Research groups and contractors who print building parts on site need a machine that drives to the work and lays the material itself. Fixed printing cells cannot follow the job, and carrying a robot by hand across a site is slow and unsafe. They need a wheeled outdoor base that carries a six-axis arm and its own power and control gear.

It drives over grass, gravel and wet soil, turns on the spot between walls, and works in light rain. One operator drives it by radio. A stop must be possible from the machine and from the radio, must still work after one fault, and must not tip the machine. Nothing on the moving arm may catch on scaffolding. The battery must come out without taking off a wheel, and the control gear must be reachable from above with its cover held open in wind.

The maker builds special machines in small series. No metal moulds or dies may be made for this product.

| Need | Target or limit |
|---|---|
| Number a year | 25 |
| Payload at the tool face | 10 kg |
| Reach to the ground ahead of the front wheels, tool pointing down | at least 800 mm |
| Travel speed, arm folded | at least 1 m/s |
| Slope, loaded arm stretched downhill | 10° |
| Printing on one charge | at least 3 h |
| Width | at most 950 mm |
| Length of the base | at most 1250 mm |
| Ground clearance | at least 150 mm |
| Mass without payload | at most 185 kg |
| Supply | 48 V DC |
| Protection | IP54 |
| Tool face | ISO 9409-1-50-4-M6 |
| Arm's foot, to fit existing stands | four M8 on a 170 mm circle, two 8 mm dowels opposite each other on that circle, 45° from the screws |

---

**What the stretched arm asks**

The case taken is 10 kg at full stretch ahead, tool pointing down; tilting the tool outward adds about 3 N m. With links of 612 and 572.3 mm and a wrist offset of 115.7 mm, the load hangs 1300 mm out. It asks 10 × 9.81 × 1.3 = 128 N m at the shoulder; the arm's own weight adds an estimated 117, so 245 N m. This moment sizes the shoulder and its mounting, and decides whether the base tips.

**Where the arm stands, and how the base turns**

| Choice | Taken | Rejected, and why |
|---|---|---|
| Turning | Four fixed, driven wheels, skid-steered | Steered wheels: to turn on the spot, a 460 × 210 tyre must turn 41° and then reaches 209 mm inward. Even at the 950 mm width limit that leaves 322 mm for a chassis that needs 340 |
| Arm's place | Over the front axle | Middle of the base: 321 mm of forward reach is lost |
| Arm drives | Hollow strain wave joints | Solid-shaft planetary units: cables run outside, and 6 arcmin of play is 2.3 mm at 1300 mm |
| Chassis | Aluminium plate | The same plates in steel: 5.6 dm³ weighs 29 kg more, making 189 kg |

The shoulder axis is 677 mm high. With the tool face on the ground, the straight arm reaches √(1184² − 585²) + 116 = 1145 mm from its first axis. The tyres project 230 mm ahead of that axis, so 915 mm remains. From the middle of the base it would be 594 mm, too little.

The cabinet stands behind the arm as a counterweight. Taking 105 kg for the base and 26 kg for the cabinet, the restoring moment about the front axle is (105 × 0.321 + 26 × 0.581) × 9.81 = 479 N m against 245. The estimated tipping slope is 16°, with the cabinet door open.

The wheelbase is 642 mm. It leaves 182 mm between the tyres, so a 118 mm wide battery cassette and its 160 mm panel come out sideways.

**Wheels that skid**

An arm stretched straight ahead puts about 650 N on each front wheel; stretched diagonally, about 740 N on one. Skidding at friction 0.8 then asks 740 × 0.8 × 0.23 = 136 N m. The 48 V planetary gearmotors give 69 N m continuously and 150 at peak, so such turns must be short. At 300°/s the tyre runs at 1.2 m/s.

Each hub runs in two 6008 bearings, 42 mm between centres, in its own carrier. The gearbox therefore carries only torque. The outer bearing sees 740 × 75/42 + 590 × 230/42 = 4.6 kN. The hub key is the tight spot: 150 N m on a 12.5 mm radius gives 12 kN over 3 × 42 mm, or 95 MPa, against 100 allowed in a sliding fit.

**Six joints in three sizes**

| Axis | Asked, N m | Motor × 101 × 0.75 | Reducer, average / peak | Joint rating / peak |
|---|---|---|---|---|
| Base | 43 on a 10° slope, plus acceleration | 288 | 281 / 433 | 270 / 330 |
| Shoulder | 245 | 288 | 281 / 433 | 270 / 330 |
| Elbow | 110 | 144 | 140 / 204 | 135 / 150 |
| Wrist 1 | 17 | 38 | 51 / 70 | 28 / 56 |
| Wrist 2 | 9 from the payload | 38 | 51 / 70 | 28 / 56 |
| Wrist 3 | set by the tool's offset | 38 | 51 / 70 | 28 / 56 |

The reducer's crossed roller bearing carries each output; its tilting rating must be confirmed with the supplier. The 108 × 3 mm upper tube sees about 14 MPa at 330 N m in its bored ends, before the local rise at the pin holes.

At rest a spring-driven pin drops between the teeth of a star on the rotor. The star slips between dry linings, which protects the reducer. At the shoulder it slips at 160 N × 0.35 × 2 × 31.8 mm × 101 = 360 N m, above the load and below the reducer's 433.

**Carrying the arm's moment into the chassis**

Four M6 bolts tie the arm plate down through two upright rails and solid blocks. The front pair enters the deck posts, the rear pair the deck. At 330 N m each bolt sees 330/0.176/2 = 0.94 kN with the arm ahead, and 330 × √(1/0.176² + 1/0.212²)/2 = 1.2 kN with it diagonal, against about 4 kN of preload.

**Pieces for 25 machines a year**

| Pieces | Material | Process and what it asks |
|---|---|---|
| Joint housings, elbow counterpart | A356 | Sand cast, then milled; stock on the seats, rounded cores |
| Joint lids | PA12 | Printed, so no mould |
| Output and rotor hubs, tube flanges, foot, tool flange, carriers | 6061-T6 | Turned and drilled, slots and flats milled |
| Link tubes | 6061-T6 | Sawn, ends bored, bonded and pinned |
| Wheel hubs | 42CrMo4 | Turned, keyway broached |
| Chassis plates, deck, arm plate | 6061-T6 | Laser cut, drilled or tapped where needed |
| Slotted rails | 6063-T6 | Sawn from stock profile, cross rails drilled |
| Cabinet and door | DC01 | Laser cut, bent, welded, powder coated |
| Rim halves | DC01 | Spun, welded in pairs |
| Gaskets, pads | Foam | Laser cut |

Tyres, gearmotors, reducers, frameless motors, bearings, battery, controllers and switchgear are bought.

**Wires inside, and a stop that survives a fault**

Supply and bus wires run from board to board through the hollow joints. Grommets grip them at both ends of each cable tube, so the twist stays inside it. Shoulder and elbow at peak torque and full speed draw (330 × 2.09 + 150 × 3.14)/0.75/48 = 32 A, and with the base joint 51 A, before motor losses. The arm's supply gives 35 A, 60 at peak, so the controller's current limit is to be worked out.

Button and radio feed a two-channel relay. The drives ramp down first, the wheels at 0.2 g at most. After 1 s two contactors in series drop and the wheel brakes close. A welded contactor blocks the reset. With the arm out the base is held to 0.3 m/s and the ramp to 0.05 g, because 0.2 g would lift the rear wheels down a 10° slope.

**Building and servicing it**

Floor, joiner bars and side plates are screwed together first. The wheel drives enter from outside, then the end plates and the top cover close the chassis. Deck, rails, cabinet, wheels and battery follow. The arm is built outward from its base joint, closed, plugged in over its foot and lowered. With its wheel off and its cable unplugged, a whole drive comes out by eight screws that are reached through the hub. The battery leaves once the left bay panel's six screws and the battery's plug are out. It weighs 9.5 kg and could fall on a foot if it slid right out, so a ball lock pin on one guide stops it after 163 mm. Its middle is then still over the floor plate, and 83 mm of its carrying handle stand outside: one hand takes the handle, the other draws the pin. A slotted stay holds the cabinet door open at 110°; its hold in wind is to be tested.

**Check against the brief**

| Target | Verdict |
|---|---|
| 25 a year | Met: no metal moulds or dies |
| Payload 10 kg | Not shown: with the payload's centre at the tool face and the tool tilted outward, the shoulder's 248 N m of 270 rest on an estimated arm weight, to be summed from the pieces; bearing rating and full-load run to be tested |
| Ground reach 800 mm | Met: 915 mm |
| 1 m/s | Met: 1.2 m/s, arm folded |
| 10° slope | To be tested; estimated to tip at 16°. The brakes hold 730 N against 290 |
| 3 h | To be tested: 1440 Wh / an estimated 410 W = 3.5 h |
| Width 950 mm | Met: 829 |
| Length 1250 mm | Met: 1102 |
| Clearance 150 mm | Met: 165 under the screw heads |
| Mass 185 kg | 160 kg estimated; to be weighed |
| 48 V | Met |
| Stop after one fault, without tipping | To be tested, also down a 10° slope. With the arm stretched ahead the rear wheels lift at about tan 16° = 0.29 g. Down that slope a ramp of 0.2 g would come to 0.2 + tan 10° = 0.38 g and lift them. The 0.05 g set for the arm out comes to 0.05 + tan 10° = 0.23 g and keeps them down; from 0.3 m/s the stop takes 0.6 s, within the relay's 1 s. If a wheel controller fails to ramp, the brakes close at speed. Should the rear wheels lift, only the front pair's 365 N still brakes: 0.22 g, which already includes the slope's pull and is below 0.29 g, so they come down again. This stop must be tried there too |
| IP54 | To be tested; the chassis seams rely on sealant |
| Tool face, foot | Met: four M6 on 50 mm; four M8 and two 8 mm dowels on 170 mm, 45° apart |
| Nothing to catch on the arm | Open: the M8 tool socket stands out by 6 mm; a guard isn't in the model yet |
| Soft ground, turning on the spot | To be tested; if a wheel stalls, turn only with the arm folded |

Still open before release:
- The battery's stop pin doesn't spring back: whoever slides a cassette in must push the pin home. It needs a spring.
- The pin stops the battery only to the left. With the right bay panel off it could slide out there and fall on a foot: a second stop must be added. Until then the battery must be taken out before that panel is.
- The arm has no hard stops; its controller limits travel. What a failed limit does to links and wires must be worked out.
- The deck clears the tyres by only 12 mm, so mud can pack there: it needs scrapers or a higher deck.
- The elbow's seal overlaps its skirt by less than the other joints' seals do; if it leaks, the skirt must grow.

design.py (build123d, millimetres) builds the pieces and their assembly, and ends with product, the parts list, where each made piece names the folder of its shop programs. Its other words: bodies: what moves as one, the first standing still; joins: how the copies of a body hold; joints: a tree, each at 0 in the pose drawn; stops: copies that meet at the end of a range; loops: pins that close a linkage; couples: gears, screws, belts and cables; rolls: how it runs on the floor; cables: drawn only; order: each copy with the way it comes from, and how far; show: about six seconds of the product at work; along: threaded on before the wire is fixed; yearly: how many are made in a year; spec: the ratings, loads, sizes and flows of such a product; drives: what moves each axis; tools: tool points with their payload. Part 1 of 5:

FILE: design.py
"""Four-wheel skid-steered base with a six-axis collaborative arm."""

import functools
import math
from contextlib import contextmanager
from dataclasses import dataclass, replace
from typing import NamedTuple

from build123d import *


# ---- Wheels
LENGTH, WIDTH, CLEARANCE, TYRE_D, TYRE_W = 1102, 829, 168, 460, 210
AXLE_X, AXLE_Z, WHEEL_Y = (LENGTH - TYRE_D) / 2, TYRE_D / 2, (WIDTH - TYRE_W) / 2
TREAD_ROWS, TREAD_DEPTH, TREAD_GROOVE, TREAD_WAVE, TREAD_RIBS = 42, 7, 6, 6, (24, 72)
WALL_RIB_R, WALL_RIB_W, WALL_RIB_Z = 187, 5, 104  # round each sidewall, where the tread ends
RIM_T, RIM_SEAT_R, RIM_FLANGE_Z, RIM_BORE = 2.5, 101.2, 76, 60.4  # 8 inch bead seat (ETRTO)
RIM_SLOPE = ((83, 44), (RIM_SEAT_R - RIM_T, 54))  # from the well to the bead seat
WHEEL_PCD, WHEEL_BOLTS, CASING_T = 100, 4, 14
VALVE_HOLE, VALVE_D, VALVE_L, VALVE_ALONG = 11.5, 8, 32, 9  # TR13 valve, so far up the slope
HUB_D, HUB_T, HUB_PILOT, HUB_NOSE, HUB_COLLAR, HUB_BORE = 124, 12, 60, 14, 50, 34
HUB_CAP_D, HUB_CAP_T, HUB_CAP_PCD, HUB_CAP_SCREWS = 58, 2, 46, 6
WHEEL_BEARING, WHEEL_SEAL_W, BEARING_SPACER = (40, 68, 15), 8, (46, 41)  # 6008
GEARHEAD_D, GEARHEAD_Y, MOTOR_PILOT, MOTOR_FLANGE_D, MOTOR_FLANGE_T, MOTOR_PCD, MOTOR_SCREWS = 80, 217, 89, 116, 10, 102, 8
MOTOR_SHAFT_D, MOTOR_SHAFT_L, KEY_W, KEY_L, KEYWAY_DEPTH, MOTOR_PLUG = 25, 58, 8, 50, 3.3, (42, 27)  # DIN 6885 key; the plug's radius and place
INNER_BEARING_Y, OUTER_BEARING_Y, CARRIER_END_Y = 227, 269, 293
CARRIER_D, CARRIER_NOSE_D, CARRIER_FLANGE_D, CARRIER_FLANGE_T = 89, 82, 118, 10
HUB_FACE_Y = WHEEL_Y - RIM_T

# ---- Chassis. The screwed seams are laid with sealant, which is not drawn
CHASSIS_X, CHASSIS_Y, CHASSIS_TOP, BAY_X = 387, 170, 425, 80  # half sizes; the battery bay lies between the axle modules
SIDE_T, END_T, COVER_T, BAY_T = 10, 6, 3, 3
INSIDE_X, INSIDE_Y, CARRIER_Y = CHASSIS_X - END_T, CHASSIS_Y - SIDE_T, CHASSIS_Y + MOTOR_FLANGE_T
FLOOR_Z, CEILING_Z = CLEARANCE + COVER_T, CHASSIS_TOP - COVER_T
SIDE_H, SIDE_Y = CEILING_Z - FLOOR_Z, CHASSIS_Y - SIDE_T / 2
JOINER_W, JOINER_T, JOINER_PITCH = 40, 15, 20
JOINER_Y = INSIDE_Y - JOINER_T / 2
SEAM_ZS, END_ZS = (191, 296.5, 402), (191, 315, 402)  # screws along the module seams and the end plates
COVER_XS, SPACER_X = (120, 245, 365), 220
POST, POST_Y, POST_FOOT, POST_ZS, BLOCK = 20, 106, 385, (396, 412), (32, 36, 12)
POST_X = CHASSIS_X + BLOCK[2] + POST / 2
BATTERY, BATTERY_PLUG_Y, BATTERY_PAD = (118, 312, 180), -135, (122, 253, 6)  # a cassette that slides out between the tyres
GUIDE_L, GUIDE_T, GUIDE_FOOT, GUIDE_LIP, GUIDE_SCREW_Y = 284, 2, 26, 16, 120
GUIDE_X, GUIDE_H = BATTERY[0] / 2 + 1, BATTERY[2] + 1
GUIDE_SCREW_X = GUIDE_X + 16
CATCH_BLOCK, CATCH_PIN, CATCH_Y, BATTERY_LUG = (15, 12), (6, 10), -102, (32, 74)  # a pin on one guide stops the battery's lug: the pin's shank and head
DRIVER, DRIVER_Z, DRIVER_FIX = (150, 90, 30), 375, (42, 38)  # wheel controllers, and the pitch and height of their three screws
HARNESS_AT, HARNESS_D, CONDUIT, LAMP_AT, LINK_AT = (300, 0), 40, (35, 31, 108), (125, -135), (-160, -95)
DUCT, DUCT_L, DUCT_T, DUCT_Z = 30, 440, 1.5, 398  # on the far joiners: it takes the front controller's cables past the battery
DUCT_Y = INSIDE_Y - JOINER_T
CLIP_XS, CLIP_Y, CLIP_DROP = (-20, -125), -224, 7.5  # under the deck, they keep the grey cable off the tyre

# ---- Deck and rails
DECK_Z, DECK_T, DECK_X, DECK_Y, DECK_R, DECK_RIM, DECK_WAIST = 472, 8, 540, 290, 60, 16, 215
RAIL, RAIL_X, RAIL_Y, RAIL_SCREW_XS = 20, 500, 220, (-470, -321, -150, 150, 430)  # 20 series profile
SLOT_W, SLOT_LIP, SLOT_ROOM, SLOT_DEPTH, RAIL_BORE = 5, 1.8, 11, 6.5, 4.2  # slot 5
RAIL_Z = DECK_Z + DECK_T
CROSS_Z = RAIL_Z + RAIL
ARM_RAIL_DX, ARM_RAIL_Y, CABINET_RAIL_XS, CABINET_RAIL_Y = POST_X - AXLE_X, 230, (42, 478), 245  # the first arm rail lies over the front posts
RAIL_BLOCK_L, TIE_HOLE = 30, 6.4  # blocks under the arm, and through bolts that take 5 N m
BRACKET_L, BRACKET_H, BRACKET_T, BRACKET_SCREW = 32, 37, 4, 22
ARM_PLATE, ARM_PLATE_Y = (210, 250, 10), 80
ARM_PLATE_Z = CROSS_Z + 2 * RAIL

# ---- Cabinet
CABINET_X, CABINET, CABINET_H, SHEET_T, SHEET_R, CABINET_LIP = 10, 500, 288, 1.5, 1.5, 24
CABINET_Z = CROSS_Z + RAIL
CABINET_TOP, CABINET_MID = CABINET_Z + CABINET_H, CABINET_X + CABINET / 2
GASKET_T, DOOR_GAP = 4, 2.9  # the door's rim squeezes the foam by 28 %
DOOR, DOOR_H, HINGE_Y, HINGE_D, HINGE_L = 480, 19, 186, 8, 50
DOOR_TOP = CABINET_TOP + DOOR_GAP + DOOR_H
HINGE_AT, HINGE_CLIP = (CABINET_MID - DOOR / 2 - HINGE_D / 2, CABINET_TOP + HINGE_D / 2), (4, 1.5, 0.7)  # the clip: groove, width and thickness
LOCK_X, LOCK_Y, LOCK_D, DOOR_SWING = 462, 130, 19, 110
TONGUE, TONGUE_REACH, TONGUE_RAMP = (42, 22, 4), 32, (8, 3)  # each ramp's width and lead
STAY_XS, STAY_Y, STAY_W, STAY_T, STAY_NOTCH = (156, 216), 216.5, 18, 3, 5  # its pins on door and tub
STAY_BLOCK, STAY_BRACKET_W, STAY_BRACKET_PITCH = (180, 20), 30, 140
STAY_PIN, STAY_SHOULDER, STAY_HEAD = 6, 4, 10  # a shoulder bolt with a flanged hexagon head
PANEL, PANEL_T, PANEL_LIFT, PANEL_FIX = (430, 380), 6, 15, (400, 350)
PANEL_Z = CABINET_Z + SHEET_T + PANEL_LIFT
BUTTON_XS, BUTTON_Z, BUTTON_D = (242, 282, 322), 572, 22  # 22 mm panel switches
RECEIVER, RECEIVER_X, RECEIVER_Z, RECEIVER_FIX, RECEIVER_GLAND_XS = (114, 130, 78), 124, 721, (76, 152), (-12, 34)
RECEIVER_RIB_XS, RECEIVER_RIB = (28, 48), (2, 10)  # beside each screw on its lugs: thickness and height
LOOM, LOOM_Z = ((57, -263), (33, -292)), 697  # its spare cable runs up and down beside it, and is tied here
STOP_AT, STOP_BOX, STOP_H, STOP_FIX = (208, -100), 68, 55, (40, 54)
STOP_SEAM, STOP_GASKET_T = (60, 42), 1.5  # its seam lies on a ball: radius and top; the foam under it is squeezed by a third
SERVICE, SERVICE_AT, SERVICE_FIX = (62, 146, 20), (-128, 670), 132  # service sockets under two flaps, and a sealed bus socket below them
FLAP, FLAP_ZS, BUS_SOCKET_Z, BUS_PLUG_L = 48, (38, -14), -52, 32
FRONT_GLANDS = {"arm": (0, 553), "antennas": (-162, 778), "radio": (-212, 700), "remote": (-212, 665), "stop": (-183, 690)}
FRONT_SCREWS, FLOOR_PLUGS = ((62, 605), (6, 605), (-16, 605), (62, 555), (-66, 555)), ((340, -205), (384, -205))  # they close spare holes
GLAND_D, VENT_AT, ARM_CABLE_D, AERIAL_LEAD_D, AERIAL_LEAD_PITCH = 16, (-226, 778), 10, 2.5, 3
WHIP_AT, MAST_AT = ((50, 195), (45, -205)), ((283, 215), (339, -200))
WHIP, MAST = (28, 4, 140), (42, 7, 124)  # foot, rod and height
CLIP_RAILS = {"Clip rail": (286, (331, -95)), "Fuse rail": (70, (228, -3))}  # 35 mm top hat rails: length and middle
UNITS = {  # on the mounting panel: size and middle
    "Arm controller": ((320, 130, 150), (260, 105)),
    "Computer": ((110, 150, 60), (120, -65)),
    "Router": ((90, 56, 36), (415, 0)),
}
MODULES = {  # size, rail and place along it
    "Control fuse": ((12, 84, 60), "Clip rail", -137),
    "Main fuse": ((27, 84, 66), "Clip rail", -116),
    "Contactor": ((45, 84, 92), "Clip rail", -78.5, -32),
    "Precharge": ((18, 84, 66), "Clip rail", 1),
    "Safety relay": ((45, 96, 112), "Clip rail", 34),
    "Converter": ((32, 96, 102), "Clip rail", 75.5),
    "Terminal block": ((48, 84, 56), "Clip rail", 118.5),
    "Branch fuses": ((62, 72, 56), "Fuse rail", 0),
}

# ---- Arm
SHOULDER_H, UPPER_ARM, FOREARM, WRIST_Y, WRIST, FLANGE = 127.3, 612, 572.3, 163.9, 115.7, 92.2
UPPER_Y = 176
ELBOW_STEP = UPPER_Y - WRIST_Y + WRIST
ARM_X, ARM_Z = -AXLE_X, ARM_PLATE_Z + ARM_PLATE[2]
BASE_TURN, SHOULDER_DIP, ELBOW_BEND, WRIST_PITCH, WRIST_ROLL = -2.5, 3.7, 22, -52.5, 15
UPPER_TUBE, FOREARM_TUBE, TUBE_COLLAR, TUBE_LAP = (108, 3), (85, 2.5), 18, 20  # diameter and wall
LINK_BORE, LINK_PIN, LINK_PIN_ANGLE = 0.4, (4, 6), 45  # the tubes' ends are bored so much wider, and pinned on their far side
FOOT_D, FOOT_T, FOOT_PCD, FOOT_PLUG_Z, FOOT_PLUG_ANGLE = 190, 10, 170, 20, -15
FOOT_DOWEL, DOWEL_SLOT = (8, 10), (0.6, 0.04)  # a dowel that only clocks enters a slot, so much longer and wider than it is thick
PLUG_RELIEF = 0.3  # a tube flange seats on its collar, and its plug ends clear of the socket's floor
PLUG_L, PLUG_FLAT, PLUG_FLANGE, PLUG_FIX, HOOD, HOOD_DIP = 72, 69.5, (46, 18, 3), 38, (34, 30, 48), 22
PLUG_SLOT, PLUG_SLOT_DEPTH, PLUG_SPIGOT = (24, 12), 18, 3  # the socket on the base plug's leads passes it
INLINE, INLINE_NOSE, INLINE_X, SERVICE_LOOP, TIE_BASE = (18, 20, 9), 8, -3, (42, 36), (19, 19, 3.5)  # each half of the connector in the foot, where they meet, and the lead's loop
TOOL_SPIGOT, TOOL_SPIGOT_H, TOOL_RECESS, TOOL_PCD = 63, 6, 31.5, 50  # ISO 9409-1-50-4-M6
TOOL_ROOM, TOOL_BOARD_D, TOOL_BOARD_FIX, TOOL_BOARD_LIFT, TOOL_SOCKET_Z = (32, 20.5), 56, 22, 4, 15
RATIO = 101  # the reducer's rigid ring is the output
OUTPUT_PROUD, RIM_GAP = 4, 0.5  # the output ring stands out of its case; the hub's rim runs clear of the case
WEAR_T, RING_T, RING_STRETCH, LID_WALL = 1, 2, 2.4, 2.5
LID_NOTCH, LID_THREAD, LID_HEAD_DROP = 8, 6, 2  # width of a screw's notch; its length in the housing; its head lies at least so far under the top
FOAM_T, FOAM_GAP = 2, 1.35  # the foam under each lid and behind each wear ring is squeezed by a third
FIT, SEAT_FIT, SOCKET_FIT = 0.04, 0.06, 0.03  # play on the radius: turned pilots, milled seats, sockets
TUBE_FIT, TUBE_BOND, BEARING_PRESS = 0.005, 0.1, 0.006  # on the radius: a cable tube (g5) in bearing and encoder ring, and in its hub; the bearing in its plate (M6)
STANDOFF_ANGLES, PLATE_DOWEL_ANGLES, SOLENOID_ANGLE, READER_ANGLE, PHASE_ANGLE = (90, 210, 330), (30, 195), 230, 270, 145
BOSS_D, BOSS_H, SPOT_D, PAD_H, SLEEVE_T, CAST_STOCK, CAST_R = 9, 15, 10, 2, 8, 2.5, 2.2
STAR_T, STAR_TEETH, LINING_T, LINING_W, WAVE_H, WAVES, SNAP_T, TAB = 1.5, 6, 0.8, 3.5, 1.5, 4, 1, (4, 2.5)  # the brake
WAVE_Z, DISC_Z, DISC_T, DISC_PILOT = STAR_T + 2 * LINING_T, 6.5, 1.5, 1.25  # above the standoff pads
PLATE_Z, PLATE_T, PLATE_DOWEL, BOARD_LIFT, BOARD_T = 13, 5, (4, 26), 8, 1.6
SOLENOID_D, SOLENOID_L, SOLENOID_NOSE, SOLENOID_THREAD, PIN_D, PIN_STROKE = 13, 18, 15, (10, 1), 5, 3.5
READER, READER_FIX, READER_HOLE, RING_HUB, SET_SCREW_Z, SET_SCREW_L = (10, 18, 4.5), 12, 2.7, (3.5, 6.5), 4.5, 3
WIRE_D, HEAVY_D, LEAD_D, BEND, LANE_GAP = 2.4, 3.7, 1.2, 3.4, 0.4  # 1.5 and 4 mm2 in silicone; bend radius in diameters
GRIP_L, GROMMET_LIP, GROMMET_PRESS, ARCH = 6, (1.2, 0.8), 0.2, 2.5  # the grommets that grip them at both ends of a cable tube, and their arch over the board
TOOL_PLUG_Y, TOOL_PORT_Y, READER_LANES, PHASE_PITCH, SIGNAL_RISE = -12, 24, (-3, 7), 3.5, 2
RED, BLACK, WHITE, GREY, BUS = "red plastic", "black rubber", "white plastic", "light grey plastic", "blue plastic"


class Socket(NamedTuple):
    """A keyed, right-angled socket on a board, measured from the middle of its mouth, looking out."""
    name: str
    wire: float
    leads: tuple  # to the left, height and colour, from right to left
    holes: tuple = ()  # the large ones: back, to the left and diameter


XT60 = Socket("XT60", HEAVY_D, ((-3.6, 4.2, RED), (3.6, 4.2, BLACK)), ((16.35, -3.6, 2.7), (16.35, 3.6, 2.7)))  # 35 A, 60 at peak
XT30 = Socket("XT30", WIRE_D, ((-2.5, 2.6, BLACK), (2.5, 2.6, RED)))  # 15 A, 30 at peak
MEGA_FIT = Socket("Mega-Fit", WIRE_D, ((-2.85, 4, RED), (2.85, 9.7, WHITE), (2.85, 4, BLACK)), ((8.6, 0, 3),))  # 23 A
MR30 = Socket("MR30", WIRE_D, ((-3.5, 2.6, RED), (0, 2.6, WHITE), (3.5, 2.6, BLACK)))  # 15 A, 30 at peak
MICRO_FIT = Socket("Micro-Fit", 1.5, ((-3, 2.3, RED), (0, 2.3, WHITE), (3, 2.3, BLACK)), ((4.6, 0, 3),))  # 8.5 A
PH = Socket("JST PH", 1.6, ((-3, 2.3, BLACK), (-1, 2.3, RED)))  # 2 A, for the tool board


class Plugs(NamedTuple):
    """A drive board's sockets: each with the distance of its mouth from the axis, and the mouths of the two bus sockets."""
    tube: tuple
    side: tuple
    motor: tuple
    tube_bus: tuple
    side_bus: tuple


class Reducer(NamedTuple):
    """A hollow strain wave unit, from its seat."""
    size: int
    flange_d: float
    flange_t: float
    pcd: float
    screw: int
    body_d: float
    depth: float
    out_z: float
    out_d: float
    out_pcd: float
    in_z: float
    in_d: float
    in_pcd: float
    in_screw: int
    shaft_d: float
    bore: float
    grams: tuple
    torque: tuple  # that it bears on average, and at repeated peaks


class Motor(NamedTuple):
    """A frameless torque motor."""
    d: float
    stack: float
    winding: float  # at each end of the stack
    gap_d: float
    bore: float
    rim: float
    rating: str
    grams: tuple


@dataclass(frozen=True)
class Joint:
    """One size of joint. The origin is where the T's axes cross; the lid is at +z, the output at -z, the side socket at +x."""
    name: str
    r: float
    wall: float
    out: float  # to the face of the next link
    side: float  # to the face of the side socket
    side_r: float
    blend: float
    top: float
    rim: float  # height of the slanted lid seam on the axis
    slant: float
    crown: float
    lid_angles: tuple  # of its screws
    socket_r: float
    band: float  # depth of the socket, and width of the flat ring over its screws
    radial: tuple  # screws round the socket: number, thread, length
    dowel: tuple  # in the socket's floor
    web: float
    pad_z: float
    bearing: tuple  # of the cable tube: bore, outside, width
    star_seat: float
    wave: tuple  # the brake's spring: strip, free height, and newtons as fitted
    lengths: tuple  # screws of the reducer's flange, output and input
    gear: Reducer
    motor: Motor
    plugs: Plugs
    rated: float
    peak: float
    speed: float

    end_z = property(lambda j: -j.out + FOAM_GAP + WEAR_T)
    face_z = property(lambda j: -j.out - 1)
    seat_z = property(lambda j: j.face_z + j.gear.out_z)
    input_z = property(lambda j: j.seat_z + j.gear.in_z)
    stack_z = property(lambda j: j.input_z + 0.2)
    stack_top = property(lambda j: j.stack_z + j.motor.stack)
    sleeve_r = property(lambda j: j.motor.d / 2 + SLEEVE_T)
    standoff_r = property(lambda j: j.sleeve_r - SLEEVE_T / 2)
    lid_screw_r = property(lambda j: j.r - 8)
    groove_r = property(lambda j: j.side_r - 1)
    disc_r = property(lambda j: j.star_seat / 2 + 5)
    pin_r = property(lambda j: j.disc_r + 5.5)
    dowel_r = property(lambda j: j.socket_r - j.dowel[0] - 0.5)
    plate_z = property(lambda j: j.pad_z + PLATE_Z)
    plate_top = property(lambda j: j.plate_z + PLATE_T)
    board_z = property(lambda j: j.plate_top + BOARD_LIFT)
    board_top = property(lambda j: j.board_z + BOARD_T)
    tube_d = property(lambda j: j.bearing[0])
    tube_bore = property(lambda j: j.tube_d - 2)
    board_bore = property(lambda j: j.tube_bore - 1)
    shoulder_d = property(lambda j: j.bearing[1] - 2)
    tube_z = property(lambda j: j.face_z - j.web + 1)
    tube_l = property(lambda j: round(j.plate_top + RING_HUB[1] - j.tube_z, 1))
    wire_x = property(lambda j: j.sleeve_r + j.plugs.side[0].wire / 2 + 0.4)
    winding_r = property(lambda j: j.motor.d / 2 - j.motor.rim - 1.5)
    phase_r = property(lambda j: j.sleeve_r - 2)
    reader_lead_r = property(lambda j: j.disc_r + 10.5)

    def rim_z(self, x):
        return self.rim + x * math.tan(math.radians(self.slant))


# A joint's rating is within motor x ratio x 0.75
LARGE = Joint("Large", r=74.5, wall=5, out=82, side=94, side_r=72.5, blend=6, top=90, rim=54, slant=18, crown=14, lid_angles=(50, 150, 210, 310),
              socket_r=65.5, band=15, radial=(16, 5, 14), dowel=(5, 12), web=10,
              pad_z=18, bearing=(25, 32, 4), star_seat=60, wave=(0.8, 3.1, 160), lengths=(20, 16, 50), rated=270, peak=330, speed=120,
              gear=Reducer(32, 142, 11, 128, 5, 112, 32.5, 25, 97, 72, 39.5, 54, 45, 4, 44, 36, (2340, 900, 400), (281, 433)),
              motor=Motor(100, 25, 6, 75, 62, 2.5, "3.8 N m, 11 N m peak, 48 V, 2100 rpm", (425, 330, 295)),
              plugs=Plugs((XT60, 24), (XT60, 38.5), (MEGA_FIT, 38.5), (16, 24), (43, 17)))
MEDIUM = Joint("Medium", r=59.5, wall=4.5, out=59, side=72.5, side_r=56.5, blend=5, top=67, rim=40, slant=18, crown=7.5, lid_angles=(52, 128, 232, 308),
               socket_r=50.5, band=12.5, radial=(16, 4, 12), dowel=(4, 10), web=7,
               pad_z=22, bearing=(20, 27, 4), star_seat=50, wave=(0.55, 3.1, 86), lengths=(16, 12, 40), rated=135, peak=150, speed=180,
               gear=Reducer(25, 115, 9, 102, 4, 90, 27.5, 21, 76, 57, 33.5, 42, 35.5, 3, 35, 29, (1030, 420, 190), (140, 204)),
               motor=Motor(85, 18, 5.5, 63, 51, 2.2, "1.9 N m, 5.4 N m peak, 48 V, 3100 rpm", (228, 160, 150)),
               plugs=Plugs((XT30, 18), (XT60, 32), (MR30, 32), (13, 17), (39, 16)))
SMALL = Joint("Small", r=45, wall=4, out=57.7, side=58, side_r=43.5, blend=4, top=56, rim=32, slant=19, crown=8, lid_angles=(60, 180, 300),
              socket_r=38.5, band=9.5, radial=(12, 3, 10), dowel=(3, 8), web=5,
              pad_z=13.5, bearing=(15, 21, 4), star_seat=32, wave=(0.27, 3.1, 36), lengths=(12, 10, 30), rated=28, peak=56, speed=180,
              gear=Reducer(17, 84, 7, 74, 3, 64, 28.5, 20, 54, 40, 35.5, 32, 25.5, 3, 24, 19, (470, 200, 120), (51, 70)),
              motor=Motor(60, 10, 4.5, 43, 33, 1.8, "0.5 N m, 1.4 N m peak, 48 V, 4000 rpm", (68, 70, 54)),
              plugs=Plugs((XT30, 15), (XT30, 25), (MICRO_FIT, 22), (13.5, 15), (30, 13.5)))
ELBOW_SOCKET = replace(MEDIUM, side_r=59, radial=(16, 4, 14))  # the counterpart's socket for the elbow's output is wider: its face backs the seal under the skirt
GEAR_SCREWS, INPUT_SCREWS = 12, 6
TAB_ANGLE = 3 * 180 / INPUT_SCREWS
FOOT_H, COUNTER_OUT, TOOL_H = SHOULDER_H - LARGE.out, ELBOW_STEP - MEDIUM.out, FLANGE - SMALL.out
UPPER_TUBE_L = UPPER_ARM - LARGE.side - MEDIUM.side - 2 * TUBE_COLLAR
FOREARM_TUBE_L = FOREARM - MEDIUM.side - SMALL.side - 2 * TUBE_COLLAR

# ---- Metric fasteners: cap screws of class 12.9, the others 10.9, zinc flake coated, with pre-applied thread locker
PITCH = {2.5: 0.45, 3: 0.5, 4: 0.7, 5: 0.8, 6: 1, 8: 1.25, 12: 1.75}
CLEAR = {2.5: 2.9, 3: 3.4, 4: 4.5, 5: 5.5, 6: 6.6, 8: 8.5, 12: 13}
CAP_HEAD = {2.5: 4.5, 3: 5.5, 4: 7, 5: 8.5, 6: 10, 8: 13}
BUTTON_HEAD = {3: (5.7, 1.65), 4: (7.6, 2.2), 5: (9.5, 2.75)}
KEY_AF = {2.5: 2, 3: 2.5, 4: 3, 5: 4, 6: 5, 8: 6}
NUT = {3: (5.5, 2.4), 4: (7, 3.2), 5: (8, 4.7), 6: (10, 5.2), 12: (18, 10.8)}
BONDED_SEAL, SEAL_T = {3: (7.5, 3.6), 4: (7, 4.5)}, 1  # outside and inside
SUNK_HEAD, SINK = 2.24, 0.2  # head across in diameters; how far it lies under a round face

UP = (Align.CENTER, Align.CENTER, Align.MIN)
DOWN = (Align.CENTER, Align.CENTER, Align.MAX)
X, Y, Z = Vector(1, 0, 0), Vector(0, 1, 0), Vector(0, 0, 1)
SIDES = (-1, 1)


# ======== Helpers

def frame(origin, z=Z, x=None):
    """A place whose z axis, and if given x axis, point these ways."""
    z = Vector(z)
    return Plane(Vector(origin), x_dir=x or (X if abs(z.X) < 0.5 else Y), z_dir=z).location


def polar(radius, angle, z=0):
    return Vector(radius * math.cos(math.radians(angle)), radius * math.sin(math.radians(angle)), z)


def spread(count, start=0):
    return [start + 360 * k / count for k in range(count)]


def bolt_circle(pcd, count, z, way=Z, start=0):
    return [frame(polar(pcd / 2, a, z), way) for a in spread(count, start)]


def corners(dx, dy):
    return [(sx * dx / 2, sy * dy / 2) for sx in SIDES for sy in SIDES]


def broken(points, edge=0.5):
    """The outline with its square outside corners chamfered."""
    ring = [Vector(p) for p in points]
    turn = math.copysign(1, sum(a.cross(b).Z for a, b in zip(ring, ring[1:] + ring[:1])))
    out = []
    for a, b, c in zip(ring[-1:] + ring[:-1], ring, ring[1:] + ring[:1]):
        back, on = a - b, c - b
        square = turn * on.normalized().cross(back.normalized()).Z > 0.99
        if square and b.X > 0 and min(back.length, on.length) > 2.2 * edge:
            out += [b + back.normalized() * edge, b + on.normalized() * edge]
        else:
            out.append(b)
    return [(round(p.X, 3), round(p.Y, 3)) for p in out]


def section(points):
    """Half the section of a round piece, from (radius, z) points."""
    return Face(Wire.make_polygon([(r, 0, z) for r, z in points]))


def ring_section(inside, outside, z0, z1):
    return section([(inside / 2, z0), (outside / 2, z0), (outside / 2, z1), (inside / 2, z1)])


class Drill(NamedTuple):
    """A drilled hole, which enters at place against its z. kind: through, blind, tapped (blind), threaded (through) or reamed (blind)."""
    place: Location
    d: float
    depth: float
    kind: str = "through"
    sink: float = 0
    fine: float = 0  # the pitch, if it is not coarse

    @property
    def pitch(self):
        return self.fine or PITCH[self.d]

    @property
    def core(self):
        return round(self.d - self.pitch, 1) if self.kind in ("tapped", "threaded") else self.d

    @property
    def core_depth(self):
        return self.depth + 3 * self.pitch if self.kind == "tapped" else self.depth


def drills(places, d, depth, kind="through", sink=0):
    return [Drill(p, d, depth, kind, sink) for p in places]


def cut(holes):
    """Takes the holes out of the piece that is being built."""
    tools = []
    for h in holes:
        mouth = [(h.sink / 2 + 0.2, 0.2), (h.d / 2, (h.d - h.sink) / 2)] if h.sink else [(h.d / 2, 0.2)]
        pilot = [(h.core / 2, -h.depth), (h.core / 2, -h.core_depth)] if h.kind == "tapped" else []
        point = 0 if h.kind in ("through", "threaded") else 0.3 * h.core
        outline = [(0, 0.2), *mouth, (h.d / 2, -h.depth), *pilot, (0, -h.core_depth - point)]
        tools.append(Solid.revolve(section(outline), 360, Axis.Z).moved(h.place))
    add(tools, mode=Mode.SUBTRACT)


def threads(holes):
    """The tapped holes of a bought unit, for the parts list."""
    return [{"male": False, "d": h.d, "pitch": h.pitch, "from": list(h.place.position), "to": list((h.place * Pos(0, 0, -h.depth)).position)} for h in holes]


def thread(d, pitch, z0, z1, male=True):
    return {"male": male, "d": d, "pitch": pitch, "from": [0, 0, z0], "to": [0, 0, z1]}


def hexagon(across_flats, z0, z1, mode=Mode.ADD):
    points = [polar(across_flats / math.sqrt(3), a, z0) for a in spread(6)]
    extrude(Face(Wire.make_polygon(points)), z1 - z0, dir=Z, mode=mode)


def folded(points, t, r):
    """The section of bent sheet whose outer face runs through these points, with the metal on their left."""
    pts = [Vector(p) for p in points]
    ways = [(b - a).normalized() for a, b in zip(pts, pts[1:])]
    lefts = [Z.cross(w) * t for w in ways]
    inner = [pts[0] + lefts[0], *(p + a + b for p, a, b in zip(pts[1:-1], lefts, lefts[1:])), pts[-1] + lefts[-1]]
    face = Face(Wire.make_polygon(pts + inner[::-1]))
    for p, q, a, b in zip(pts[1:-1], inner[1:-1], ways, ways[1:]):
        for corner, radius in zip((p, q), (r + t, r) if a.cross(b).Z > 0 else (r, r + t)):
            face = face.fillet_2d(radius, [face.vertices().sort_by_distance(corner)[0]])
    return face


# ======== Arm: castings and lids

def radial_places(j, radius):
    """The screws round a socket whose axis is z."""
    return [frame(polar(radius, a, -j.band / 2), polar(1, a), Z) for a in spread(j.radial[0], 180 / j.radial[0])]


def dowel_place(j):
    """In the floor of a socket: it clocks the next link, and shares the torque."""
    return Pos(0, -j.dowel_r, -j.band)


def dowel_slot_size(dowel):
    """Length, width and depth."""
    return dowel[0] + DOWEL_SLOT[0], dowel[0] + DOWEL_SLOT[1], dowel[1] / 2 + 0.5


def cut_dowel_slot(dowel, place):
    """Takes it out of the piece that is being built. It runs along y, toward the axis, so only its flanks locate."""
    length, width, depth = dowel_slot_size(dowel)
    with BuildSketch(Plane(place)) as slot:
        SlotOverall(length, width, rotation=90)
    extrude(slot.sketch, -depth, mode=Mode.SUBTRACT)


def socket_holes(j, mouth):
    """The holes of a socket. mouth lies on its face, with z pointing out."""
    d = j.radial[1]
    return drills([mouth * p for p in radial_places(j, j.groove_r)], CLEAR[d], j.groove_r - j.socket_r + 0.5, sink=SUNK_HEAD * d + 2 * SINK)


def plug_holes(j, relief=0):
    """The holes of what goes into a socket, whose face is at z = 0."""
    _, d, length = j.radial
    tapped = drills(radial_places(j, j.socket_r - SOCKET_FIT), d, length - (j.groove_r - j.socket_r) + 2 * PITCH[d] + 0.5, "tapped")
    return [*tapped, Drill(dowel_place(j) * Pos(0, 0, relief) * Rot(180, 0, 0), j.dowel[0], j.dowel[1] / 2 + 0.5 - relief, "reamed")]


def socket_cut(j, mouth):
    """Bore, lead-in and ring seat of a socket."""
    bore = section([(0, 1), (j.socket_r + 0.5, 1), (j.socket_r + 0.5, 0), (j.socket_r, -0.5), (j.socket_r, -j.band), (0, -j.band)])
    seat = ring_section(2 * j.groove_r, 2 * j.r + 30, -j.band, 1)
    return [Solid.revolve(s, 360, Axis.Z).moved(mouth) for s in (bore, seat)]


def side_mouth(j):
    return frame((j.side, 0, 0), X, Z)


def rim_plane(j):
    return Plane((0, 0, j.rim), x_dir=(1, 0, j.rim_z(1) - j.rim), z_dir=(j.rim - j.rim_z(1), 0, 1))


def lid_seats(j):
    """Where the lid's columns stand."""
    return [frame(polar(j.lid_screw_r, a, round(j.rim_z(polar(j.lid_screw_r, a).X) - 3))) for a in j.lid_angles]


def standoff_places(j, z):
    return [frame(polar(j.standoff_r, a, z)) for a in STANDOFF_ANGLES]


def plate_dowel_places(j, z):
    return [frame(polar(j.standoff_r, a, z)) for a in PLATE_DOWEL_ANGLES]


@functools.cache
def tee(j):
    """The blended outside of a housing, longer than it is cut."""
    with BuildPart() as skin:
        Cylinder(j.r, 4 * j.r, rotation=(0, 0, 180))
        Cylinder(j.side_r, 2 * j.r, rotation=(0, 90, 0), align=UP)
        fillet([e for e in skin.edges() if e.geom_type not in (GeomType.CIRCLE, GeomType.LINE)], j.blend)
    return skin.part


@functools.cache
def room(j, driven=True):
    """The cored inside of a casting, open at its three ends."""
    far, inside, cored = 2 * j.r, j.r - j.wall, j.socket_r - CAST_STOCK
    gear_r, stator_r, sleeve_top = j.gear.body_d / 2 - CAST_STOCK, j.motor.d / 2 - j.motor.rim - 1, j.pad_z - PAD_H
    gear_top = j.seat_z + j.gear.depth + 1
    gallery = inside - j.sleeve_r > 10  # a narrower gap round the stator's sleeve is cast solid
    trough = [(j.sleeve_r, sleeve_top), (j.sleeve_r, gear_top + 8), (j.sleeve_r + 3, gear_top + 5), (inside - 3, gear_top + 5), (inside, gear_top + 8)]
    with BuildPart() as air:
        Cylinder(cored, far, rotation=(0, 90, 0), align=UP)
        if driven:
            shoulder, sleeve = gear_top + 5, j.sleeve_r + (1 if gallery else 0)
            revolve(section([(0, -far), (j.r, -far), (j.r, shoulder), (sleeve + 3, shoulder), (sleeve, shoulder + 3), (sleeve, sleeve_top), (0, sleeve_top)]), mode=Mode.SUBTRACT)
            seat, register, floor = (j.gear.flange_d / 2 - CAST_STOCK - 1, j.seat_z - CAST_STOCK), (gear_r, gear_top - CAST_STOCK), (inside, sleeve_top)
            core = section([(0, -far), (seat[0], -far), seat, (gear_r, seat[1]), register, (stator_r, register[1]), (stator_r, sleeve_top),
                            *(trough if gallery else [floor]), (inside, far), (0, far)])
            revolve(core.fillet_2d(CAST_R, [v for v in core.vertices() if min(math.dist((v.X, v.Z), p) for p in (seat, register, floor)) < 0.01]))
            with Locations(*standoff_places(j, sleeve_top)):
                Cylinder(SLEEVE_T / 2 - 0.3, PAD_H + 1.5, align=UP, mode=Mode.SUBTRACT)
            with BuildSketch(Plane(Rot(0, 0, PHASE_ANGLE) * Pos(j.motor.d / 2, 0, j.stack_top - 1))):  # the motor's leads pass under the brake star here
                RectangleRounded(2 * SLEEVE_T + 2, 4 * PHASE_PITCH, CAST_R)
            extrude(amount=j.pad_z - j.stack_top)
        else:
            neck = j.band + 3 - COUNTER_OUT
            revolve(section([(0, -far), (cored - 1, -far), (cored - 1, neck), (inside, neck + 8), (inside, far), (0, far)]))
        for seat, angle in zip(lid_seats(j), j.lid_angles):
            with BuildSketch(Plane(seat * Rot(0, 0, angle)).offset(1.5)):
                Circle(BOSS_D / 2)
                Rectangle(j.r - j.lid_screw_r, BOSS_D, align=(Align.MIN, Align.CENTER))
            extrude(amount=-BOSS_H, mode=Mode.SUBTRACT)
        for mouth in (side_mouth(j), *([] if driven else [counter_mouth()])):  # a lug for each socket's dowel
            with BuildSketch(Plane(mouth * dowel_place(j)).offset(1.5)):
                with Locations((0, -j.dowel[0])):
                    SlotCenterToCenter(2 * j.dowel[0], 2 * j.dowel[0] + 2, rotation=90)
            extrude(amount=-j.dowel[1] - 1, mode=Mode.SUBTRACT)
    return air.part


def gear_bore(j):
    """Skirt, seat and register of the reducer, and the stator's bore, as (radius, z)."""
    skirt, register, stator = j.gear.flange_d / 2 + 0.2, j.gear.body_d / 2 + SEAT_FIT, j.motor.d / 2 + SEAT_FIT
    gear_top = j.seat_z + j.gear.depth + 1
    return [(skirt, j.end_z - 1), (skirt, j.seat_z), (register + 0.5, j.seat_z), (register, j.seat_z + 0.5), (register, gear_top),
            (stator + 0.5, gear_top), (stator, gear_top + 0.5), (stator, j.stack_top), (j.motor.d / 2 - j.motor.rim + 0.5, j.stack_top), (j.motor.d / 2 - j.motor.rim + 0.5, j.pad_z - PAD_H)]


def counter_mouth():
    return frame((0, 0, -COUNTER_OUT), -Z, X)


def housing_holes(j, driven=True):
    holes = socket_holes(j, side_mouth(j)) + drills(lid_seats(j), 3, 7.5, "tapped")
    if not driven:
        return holes + socket_holes(ELBOW_SOCKET, counter_mouth())
    gear = bolt_circle(j.gear.pcd, GEAR_SCREWS, j.seat_z, -Z)
    return holes + drills(gear, j.gear.screw, j.lengths[0] - j.gear.flange_t + 2, "tapped") + drills(standoff_places(j, j.pad_z), 3, 7.5, "tapped")


def sleeve_dowel_holes(j):
    """They centre the mounting plate on the joint's axis."""
    d, length = PLATE_DOWEL
    return drills(plate_dowel_places(j, j.pad_z - PAD_H), d, length - PAD_H - PLATE_Z - PLATE_T + 0.5, "reamed")


def housing(j, driven=True):
    with BuildPart() as part:
        add(tee(j))
        split(bisect_by=rim_plane(j), keep=Keep.BOTTOM)
        split(bisect_by=Plane.YZ.offset(j.side), keep=Keep.BOTTOM)
        split(bisect_by=Plane.XY.offset(j.end_z if driven else -COUNTER_OUT), keep=Keep.TOP)
        add(room(j, driven), mode=Mode.SUBTRACT)
        add(socket_cut(j, side_mouth(j)), mode=Mode.SUBTRACT)
        cut_dowel_slot(j.dowel, side_mouth(j) * dowel_place(j))
        if driven:
            bore = gear_bore(j)
            revolve(section([(0, bore[0][1]), *bore, (0, bore[-1][1])]), mode=Mode.SUBTRACT)
        else:
            add(socket_cut(ELBOW_SOCKET, counter_mouth()), mode=Mode.SUBTRACT)
            cut_dowel_slot(ELBOW_SOCKET.dowel, counter_mouth() * dowel_place(ELBOW_SOCKET))
        with Locations(*lid_seats(j), *(standoff_places(j, j.pad_z) if driven else [])):  # spot faces
            Cylinder(SPOT_D / 2, 10, align=UP, mode=Mode.SUBTRACT)
        cut(housing_holes(j, driven) + (sleeve_dowel_holes(j) if driven else []))
    return part.part


def make_large_housing():
    return housing(LARGE)


def make_medium_housing():
    return housing(MEDIUM)


def make_small_housing():
    return housing(SMALL)


def make_elbow_counterpart():
    return housing(MEDIUM, driven=False)


def lid_screw(j, seat):
    """Its length, in steps of 5, and the place of its notch's floor, with x pointing outward."""
    x, y, z = seat.position
    length = 5 * int((j.top - LID_HEAD_DROP - 3 - z + LID_THREAD) / 5)
    return length, frame((x, y, z + length - LID_THREAD - SEAL_T), Z, Vector(x, y))


def lid(j):
    """A round cap with a slanted, beaded rim. Each screw lies on a bonded seal, in a shallow notch that is open to the side and holds no water."""
    floors = [Plane(lid_screw(j, seat)[1]) for seat in lid_seats(j)]
    with BuildPart() as part:
        Cylinder(j.r, j.top, align=UP)
        fillet(part.edges().sort_by(Axis.Z)[-1], j.crown)
        with BuildPart(mode=Mode.ADD):  # bead
            Cylinder(j.r + 0.7, j.top, align=UP)
            split(bisect_by=rim_plane(j).offset(FOAM_GAP + 1.8), keep=Keep.BOTTOM)
        with BuildPart(mode=Mode.SUBTRACT) as hollow:
            Cylinder(j.r - LID_WALL, j.top - LID_WALL, align=UP)
            fillet(hollow.edges().sort_by(Axis.Z)[-1], j.crown - LID_WALL)
            with Locations(*lid_seats(j)):  # columns
                Cylinder(BOSS_D / 2, j.top, align=UP, mode=Mode.SUBTRACT)
            with BuildSketch(*[floor.offset(-LID_WALL) for floor in floors]):  # a lug round each notch
                SlotCenterPoint((LID_NOTCH, 0), (0, 0), LID_NOTCH + 3.4)
            extrude(amount=j.top, mode=Mode.SUBTRACT)
        split(bisect_by=rim_plane(j).offset(FOAM_GAP), keep=Keep.TOP)
        with Locations(*lid_seats(j)):
            Cylinder(BOSS_D / 2, 7, align=UP)
        with BuildSketch(*floors):
            SlotCenterPoint((LID_NOTCH, 0), (0, 0), LID_NOTCH)
        extrude(amount=j.top, mode=Mode.SUBTRACT)
        cut(drills([floor.location for floor in floors], CLEAR[3], j.top))
    return part.part


def make_large_lid():
    return lid(LARGE)


def make_medium_lid():
    return lid(MEDIUM)


def make_small_lid():
    return lid(SMALL)


# ======== Arm: turned pieces. Plugs and rings have the face of their socket at z = 0.

def output_hub_profile(j):
    """It seats on the reducer's output ring alone. The cable tube is bonded in its bore, against a lip."""
    tube, lip, plug, pilot, recess = j.tube_d / 2 + TUBE_BOND, j.tube_bore / 2, j.socket_r - SOCKET_FIT, j.gear.out_d / 2 + FIT, j.socket_r - max(j.band, 13.5)
    rim = OUTPUT_PROUD - RIM_GAP - 1
    return broken([(lip, -1 - j.web), (recess, -1 - j.web), (recess, -j.band), (plug, -j.band), (plug, rim), (pilot, rim), (pilot, -1), (tube, -1), (tube, -j.web), (lip, -j.web)])


def output_hub_holes(j):
    return plug_holes(j) + drills(bolt_circle(j.gear.out_pcd, GEAR_SCREWS, -1), CLEAR[j.gear.screw], j.web)


def output_hub(j):
    with BuildPart() as part:
        revolve(section(output_hub_profile(j)))
        cut(output_hub_holes(j))
    return part.part


def make_large_output_hub():
    return output_hub(LARGE)


def make_medium_output_hub():
    return output_hub(MEDIUM)


def make_small_output_hub():
    return output_hub(SMALL)


def rotor_hub_profile(j):
    """In the joint's coordinates: spigot in the input shaft, rotor seat, collar, seat of the brake, spigot of the encoder disc."""
    spigot, rotor, star, collar = j.gear.bore / 2 - FIT, j.motor.bore / 2 - FIT, j.star_seat / 2 - FIT, j.star_seat / 2 + LINING_W
    bore, top, pilot = j.gear.bore / 2 - DISC_PILOT, j.pad_z + DISC_Z, j.gear.bore / 2 - FIT
    return broken([(bore, j.input_z - 2), (spigot, j.input_z - 2), (spigot, j.input_z), (rotor, j.input_z), (rotor, j.stack_top), (collar, j.stack_top),
                   (collar, j.pad_z - LINING_T), (star, j.pad_z - LINING_T), (star, top), (pilot, top), (pilot, top + DISC_T), (bore, top + DISC_T)], 0.3)


def snap_groove(j):
    """Radius, lower z and width."""
    return j.star_seat / 2 - 0.7, j.pad_z + WAVE_Z + WAVE_H - 0.1, SNAP_T + 0.1


def tab_notch(j):
    """The middle of its round end, on its floor; it lies between two screws."""
    return polar(j.star_seat / 2 - TAB[1] + TAB[0] / 2, TAB_ANGLE, j.pad_z + STAR_T + 0.2)


def rotor_hub_holes(j):
    top = j.pad_z + DISC_Z
    return drills(bolt_circle(j.gear.in_pcd, INPUT_SCREWS, top), CLEAR[j.gear.in_screw], top - j.input_z)


def rotor_hub(j):
    r, z, width = snap_groove(j)
    with BuildPart() as part:
        revolve(section(rotor_hub_profile(j)))
        revolve(ring_section(2 * r, j.star_seat, z, z + width), mode=Mode.SUBTRACT)
        with BuildSketch(Plane(Pos(tab_notch(j)) * Rot(0, 0, TAB_ANGLE))):
            SlotCenterPoint((TAB[0], 0), (0, 0), TAB[0])
        extrude(amount=DISC_Z, mode=Mode.SUBTRACT)
        cut(rotor_hub_holes(j))
    return part.part


def make_large_rotor_hub():
    return rotor_hub(LARGE)


def make_medium_rotor_hub():
    return rotor_hub(MEDIUM)


def make_small_rotor_hub():
    return rotor_hub(SMALL)


def tube(outside, inside, length):
    with BuildPart() as part:
        with BuildSketch():
            Circle(outside / 2)
            Circle(inside / 2, mode=Mode.SUBTRACT)
        extrude(amount=length)
    return part.part


def cable_tube(j):
    """Turns with the output: it shields the wires from the input shaft, and carries the output encoder's ring. It is slid in through its rear bearing, and its bond
    cures there, so the joint is its own jig. The bond is of flexible epoxy: it yields to what the two bearings are out of line."""
    return tube(j.tube_d - 2 * TUBE_FIT, j.tube_bore, j.tube_l)


def make_large_cable_tube():
    return cable_tube(LARGE)


def make_medium_cable_tube():
    return cable_tube(MEDIUM)


def make_small_cable_tube():
    return cable_tube(SMALL)


def link_bore(link):
    return link[0] - 2 * link[1] + LINK_BORE


def link_pin_places(link, z):
    """Two pins clock each flange in its tube, so that the axes at the link's ends are parallel."""
    far_side = 0 if link is UPPER_TUBE else 180
    return [frame(polar(link[0] / 2, a, z), polar(1, a), Z) for a in (far_side - LINK_PIN_ANGLE, far_side + LINK_PIN_ANGLE)]


def link_tube_holes(link, length):
    return drills([p for z in (TUBE_LAP / 2, length - TUBE_LAP / 2) for p in link_pin_places(link, z)], LINK_PIN[0], link[1] + 2, "reamed")


def link_pipe(link, length):
    with BuildPart() as part:
        add(tube(link[0], link[0] - 2 * link[1], length))
        with Locations((0, 0, 0), (0, 0, length - TUBE_LAP - 1)):
            Cylinder(link_bore(link) / 2, TUBE_LAP + 1, align=UP, mode=Mode.SUBTRACT)
        cut(link_tube_holes(link, length))
    return part.part


def make_upper_tube():
    return link_pipe(UPPER_TUBE, UPPER_TUBE_L)


def make_forearm_tube():
    return link_pipe(FOREARM_TUBE, FOREARM_TUBE_L)


def tube_flange_profile(j, link):
    """A plug for the socket, a collar, and a spigot that is bonded in the link's tube."""
    outside, spigot, nose = link[0] / 2, link_bore(link) / 2 - 0.1, PLUG_RELIEF - j.band
    plug, thin, thick, end = j.socket_r - SOCKET_FIT, outside - LINK_PIN[1], j.socket_r - max(j.band, 13), TUBE_COLLAR + TUBE_LAP
    collar = [*([(j.groove_r, 2.5), (outside, 2.5)] if j.groove_r > outside else []), (outside, TUBE_COLLAR)]
    bore = [(thin, end), (thin, 3), (thick, 3), (thick, nose)] if thick < thin else [(thin, end), (thin, -2), (thick, -2), (thick, nose)]
    return broken([(plug, nose), (plug, 0), (j.groove_r, 0), *collar, (spigot, TUBE_COLLAR), (spigot, end), *bore])


def tube_flange_holes(j, link):
    places = [p * Pos(0, 0, -link[1] + LINK_BORE / 2 - 0.1) for p in link_pin_places(link, TUBE_COLLAR + TUBE_LAP / 2)]
    return plug_holes(j, PLUG_RELIEF) + drills(places, LINK_PIN[0], LINK_PIN[1], "reamed")


def flare(j, link):
    """The corner (radius, z) that is rounded where the socket is much wider than the tube, and by how much."""
    step = j.groove_r - link[0] / 2
    return (link[0] / 2, 2.5, min(14, int(step - 2))) if step > 5 else None


def tube_flange(j, link):
    with BuildPart() as part:
        revolve(section(tube_flange_profile(j, link)))
        if cove := flare(j, link):
            fillet(part.edges().filter_by(GeomType.CIRCLE).sort_by_distance((cove[0], 0, cove[1]))[0], cove[2])
        cut(tube_flange_holes(j, link))
    return part.part


def make_shoulder_flange():
    return tube_flange(LARGE, UPPER_TUBE)


def make_upper_elbow_flange():
    return tube_flange(MEDIUM, UPPER_TUBE)


def make_lower_elbow_flange():
    return tube_flange(MEDIUM, FOREARM_TUBE)


def make_wrist_flange():
    return tube_flange(SMALL, FOREARM_TUBE)


def foot_profile():
    j, seat = LARGE, FOOT_H - LARGE.band
    ledge, under = j.dowel_r - j.dowel[0], seat - 9.5
    return broken([(j.socket_r - 3, 0), (FOOT_D / 2, 0), (FOOT_D / 2, FOOT_T), (j.r - 1, FOOT_T), (j.r - 1, seat), (j.groove_r, seat), (j.groove_r, FOOT_H),
                   (j.socket_r, FOOT_H), (j.socket_r, seat), (ledge, seat), (ledge, under), (j.socket_r - 3, under)], 0.3)


def foot_mouth():
    """It is turned with the plug, which then lies between two of its screws."""
    return Pos(0, 0, FOOT_H) * Rot(0, 0, FOOT_PLUG_ANGLE)

def foot_plug_place():
    return frame(polar(PLUG_FLAT, FOOT_PLUG_ANGLE, FOOT_PLUG_Z), polar(1, FOOT_PLUG_ANGLE), Z)


def plug_screws(z=0):
    return [Pos(0, s * PLUG_FIX / 2, z) for s in SIDES]


def foot_dowel_places():
    """Under the foot: a round hole, and a slot."""
    return bolt_circle(FOOT_PCD, 2, 0, -Z, 90)


def foot_holes():
    plug = foot_plug_place()
    return [*socket_holes(LARGE, foot_mouth()), *drills(bolt_circle(FOOT_PCD, 4, FOOT_T, start=45), CLEAR[8], FOOT_T), Drill(foot_dowel_places()[0], FOOT_DOWEL[0], 6, "reamed"),
            *drills([plug * p for p in plug_screws()], 4, 7, "tapped")]


def make_foot():
    with BuildPart() as part:
        revolve(section(foot_profile()))
        with Locations(foot_plug_place()):  # the plug's flat
            Box(PLUG_FLANGE[1] + 1, 2 * PLUG_FLANGE[0], 10, align=UP, mode=Mode.SUBTRACT)
        with BuildSketch(Plane(foot_plug_place())):
            SlotOverall(*PLUG_SLOT, rotation=90)
        extrude(amount=-PLUG_SLOT_DEPTH, mode=Mode.SUBTRACT)
        cut_dowel_slot(LARGE.dowel, foot_mouth() * dowel_place(LARGE))
        cut_dowel_slot(FOOT_DOWEL, foot_dowel_places()[1])
        cut(foot_holes())
    return part.part


def tool_flange_profile():
    j, (room_r, room_h), face = SMALL, TOOL_ROOM, -TOOL_H
    return broken([(0, face + TOOL_SPIGOT_H), (TOOL_RECESS / 2, face + TOOL_SPIGOT_H), (TOOL_RECESS / 2, face), (TOOL_SPIGOT / 2, face), (TOOL_SPIGOT / 2, face + TOOL_SPIGOT_H),
                   (j.r - 4, face + TOOL_SPIGOT_H), (j.r - 0.5, face + TOOL_SPIGOT_H + 3.5), (j.r - 0.5, -j.band), (j.groove_r, -j.band), (j.groove_r, 0), (j.socket_r, 0),
                   (j.socket_r, -j.band), (room_r, -j.band), (room_r, -room_h), (0, -room_h)], 0.3)


def tool_socket_place():
    return frame((0, SMALL.r - 0.5, -TOOL_SOCKET_Z), Y, Z)


def tool_board_places(z):
    return bolt_circle(2 * TOOL_BOARD_FIX, 2, z)


def tool_flange_holes():
    return [*socket_holes(SMALL, Pos()), *drills(bolt_circle(TOOL_PCD, 4, -TOOL_H, -Z, 45), 6, 8, "tapped"), *drills(bolt_circle(TOOL_PCD, 1, -TOOL_H, -Z, 90), 6, 7, "reamed"),
            *drills(tool_board_places(-TOOL_ROOM[1]), 3, 7, "tapped"), Drill(tool_socket_place(), 8, 13.5, "threaded", fine=1)]


def make_tool_flange():
    with BuildPart() as part:
        revolve(section(tool_flange_profile()))
        cut_dowel_slot(SMALL.dowel, dowel_place(SMALL))
        cut(tool_flange_holes())
    return part.part


# ======== Arm: flat pieces and rings

def brake_star(j):
    """The solenoid's pin drops between its teeth. Between its dry linings it holds 1.5 times what full reach and payload ask, and slips before the reducer comes to harm."""
    with BuildPart() as part:
        with BuildSketch():
            Circle(j.pin_r - PIN_D / 2 - 1)
            with PolarLocations(j.pin_r - 2, STAR_TEETH, start_angle=SOLENOID_ANGLE + 180 / STAR_TEETH):
                RectangleRounded(PIN_D + 4, 7, 1)
            Circle(j.star_seat / 2 + 0.1, mode=Mode.SUBTRACT)
        extrude(amount=STAR_T)
    return part.part


def make_large_brake_star():
    return brake_star(LARGE)


def make_medium_brake_star():
    return brake_star(MEDIUM)


def make_small_brake_star():
    return brake_star(SMALL)


def pressure_ring(j):
    """It lies between spring and lining; its tab makes it turn with the hub."""
    with BuildPart() as part:
        with BuildSketch():
            Circle(j.star_seat / 2 + LINING_W + 0.5)
            Circle(j.star_seat / 2 + 0.1, mode=Mode.SUBTRACT)
            with Locations(Rot(0, 0, TAB_ANGLE) * Pos(j.star_seat / 2, 0)):
                SlotOverall(2 * TAB[1] - 0.4, TAB[0] - 0.3)
        extrude(amount=LINING_T)
    return part.part


def make_large_pressure_ring():
    return pressure_ring(LARGE)


def make_medium_pressure_ring():
    return pressure_ring(MEDIUM)


def make_small_pressure_ring():
    return pressure_ring(SMALL)


def reader_place(j, z):
    return Rot(0, 0, READER_ANGLE) * Pos(j.disc_r + 1, 0, z)


def reader_screws(place):
    return [place * Pos(1.5, s * READER_FIX / 2, 0) for s in SIDES]


def plate_holes(j):
    return [*drills(standoff_places(j, PLATE_T), CLEAR[3], PLATE_T), *drills(reader_screws(reader_place(j, PLATE_T)), READER_HOLE, PLATE_T),
            Drill(frame(polar(j.pin_r, SOLENOID_ANGLE, PLATE_T)), SOLENOID_THREAD[0], PLATE_T, "threaded", fine=SOLENOID_THREAD[1])]


def plate_dowel_holes(j):
    return drills(plate_dowel_places(j, PLATE_T), PLATE_DOWEL[0], PLATE_T)


def plate_outline(j):
    with BuildSketch() as outline:
        Circle(j.pin_r)
        for angle in (*STANDOFF_ANGLES, *PLATE_DOWEL_ANGLES):
            with Locations(Rot(0, 0, angle) * Pos(j.standoff_r - 8, 0)):
                SlotCenterToCenter(16, 9)
        with Locations(Rot(0, 0, SOLENOID_ANGLE) * Pos(j.pin_r - 4, 0)):
            SlotCenterToCenter(8, SOLENOID_D + 2)
        with Locations(reader_place(j, 0)):
            RectangleRounded(READER[0], READER[1] + 1, 2)
        Circle(j.shoulder_d / 2 - 1, mode=Mode.SUBTRACT)
    return outline.sketch


def mounting_plate(j):
    """Carries the cable tube's bearing, both read heads, the solenoid and the board."""
    with BuildPart() as part:
        extrude(plate_outline(j), PLATE_T)
        with Locations((0, 0, PLATE_T)):
            CounterBoreHole(j.shoulder_d / 2, j.bearing[1] / 2 - BEARING_PRESS, j.bearing[2])
        chamfer(part.edges().filter_by(GeomType.CIRCLE).group_by(Axis.Z)[-1].sort_by_distance((0, 0, PLATE_T))[0], 0.5)
        cut(plate_holes(j) + plate_dowel_holes(j))
    return part.part


def make_large_mounting_plate():
    return mounting_plate(LARGE)


def make_medium_mounting_plate():
    return mounting_plate(MEDIUM)


def make_small_mounting_plate():
    return mounting_plate(SMALL)


def facing(mouth, goal):
    """A socket's place on a board: its x axis points out of its mouth."""
    return frame(mouth, Z, Vector(goal) - Vector(mouth))


def board_sockets(j):
    """The places of the sockets' mouths, on the board's top. All face free room, and can be reached once the lid is off."""
    p, reader_y = j.plugs, 9 - j.reader_lead_r
    return {"tube": facing((0, p.tube[1]), (0, 0)), "side": facing((p.side[1], 0), (j.wire_x, 0)), "motor": Rot(0, 0, PHASE_ANGLE) * Pos(p.motor[1], 0),
            "tube_bus": facing(p.tube_bus, (3, 0)), "side_bus": facing(p.side_bus, (j.wire_x, 3)), "brake": Rot(0, 0, SOLENOID_ANGLE) * Pos(j.pin_r - SOLENOID_D, 0),
            **{name: facing((x, reader_y), (x, -j.r)) for name, x in zip(("motor_head", "output_head"), READER_LANES)}}


def board_holes(j):
    """For the sockets' pegs and thick pins."""
    places = board_sockets(j)
    return [Drill(places[name] * Pos(-back, left, BOARD_T), d, BOARD_T) for name in ("tube", "side", "motor") for back, left, d in getattr(j.plugs, name)[0].holes]


def drive_board(j):
    """Notched for the lid's columns and the solenoid, and wherever leads come up with their plugs on."""
    notches = ((0, j.sleeve_r - 6, 0, 22), (PHASE_ANGLE, j.phase_r - 5, 0, 13), (READER_ANGLE, j.reader_lead_r - 3, sum(READER_LANES) / 2, 14))
    with BuildPart() as part:
        with BuildSketch() as outline:
            Circle(j.sleeve_r)
            with Locations(*[polar(j.lid_screw_r, a) for a in j.lid_angles]):
                Circle(BOSS_D / 2 + 1.5, mode=Mode.SUBTRACT)
            with Locations(Rot(0, 0, SOLENOID_ANGLE) * Pos(j.pin_r + 15, 0)):
                SlotCenterToCenter(30, SOLENOID_D + 1.5, mode=Mode.SUBTRACT)
            for angle, floor, left, width in notches:
                with Locations(Rot(0, 0, angle) * Pos(floor + 15, left)):
                    RectangleRounded(30, width, 1.5, mode=Mode.SUBTRACT)
            Circle(j.board_bore / 2, mode=Mode.SUBTRACT)
            with Locations(*standoff_places(j, 0)):
                Circle(1.6, mode=Mode.SUBTRACT)
        extrude(outline.sketch, BOARD_T)
        cut(board_holes(j))
    return part.part


def make_large_drive_board():
    return drive_board(LARGE)


def make_medium_drive_board():
    return drive_board(MEDIUM)


def make_small_drive_board():
    return drive_board(SMALL)


def make_tool_board():
    with BuildPart() as part:
        with BuildSketch():
            Circle(TOOL_BOARD_D / 2)
            with Locations(*tool_board_places(0)):
                Circle(1.6, mode=Mode.SUBTRACT)
        extrude(amount=BOARD_T)
    return part.part


def lid_gasket(j):
    """An oval of eight arcs, for the slanted seam."""
    with BuildPart() as part:
        with BuildSketch():
            for r, mode in ((j.r - 0.1, Mode.ADD), (j.r - 2.9, Mode.SUBTRACT)):
                rim = [(p.X / math.cos(math.radians(j.slant)), p.Y) for p in (polar(r, a) for a in spread(16))]
                with BuildLine():
                    for k in range(0, 16, 2):
                        ThreePointArc(rim[k], rim[k + 1], rim[(k + 2) % 16])
                make_face(mode=mode)
        extrude(amount=FOAM_T)
    return part.part


def make_large_lid_gasket():
    return lid_gasket(LARGE)


def make_medium_lid_gasket():
    return lid_gasket(MEDIUM)


def make_small_lid_gasket():
    return lid_gasket(SMALL)


def wear_ring(j):
    """The joint's seal: the foam behind it presses it on the housing's skirt."""
    return tube(2 * j.r - 1, 2 * j.socket_r + 0.4, WEAR_T)


def make_large_wear_ring():
    return wear_ring(LARGE)


def make_medium_wear_ring():
    return wear_ring(MEDIUM)


def make_small_wear_ring():
    return wear_ring(SMALL)


def seal_foam(j):
    """It lies on the socket's face and its flat ring, and reaches under the housing's skirt."""
    return tube(min(2 * (j.groove_r + RING_T), 2 * j.r - 1), 2 * j.socket_r + 0.4, FOAM_T)


def make_large_seal_foam():
    return seal_foam(LARGE)


def make_medium_seal_foam():
    return seal_foam(ELBOW_SOCKET)


def make_small_seal_foam():
    return seal_foam(SMALL)


def flat_ring_size(j):
    return 2 * (j.groove_r + RING_T), 2 * j.groove_r - RING_STRETCH


def flat_ring(j):
    """A rubber band, stretched over the socket's screws."""
    return tube(*flat_ring_size(j), j.band)


def make_large_flat_ring():
    return flat_ring(LARGE)


def make_medium_flat_ring():
    return flat_ring(MEDIUM)


def make_medium_grey_ring():
    return flat_ring(ELBOW_SOCKET)


def make_small_flat_ring():
    return flat_ring(SMALL)
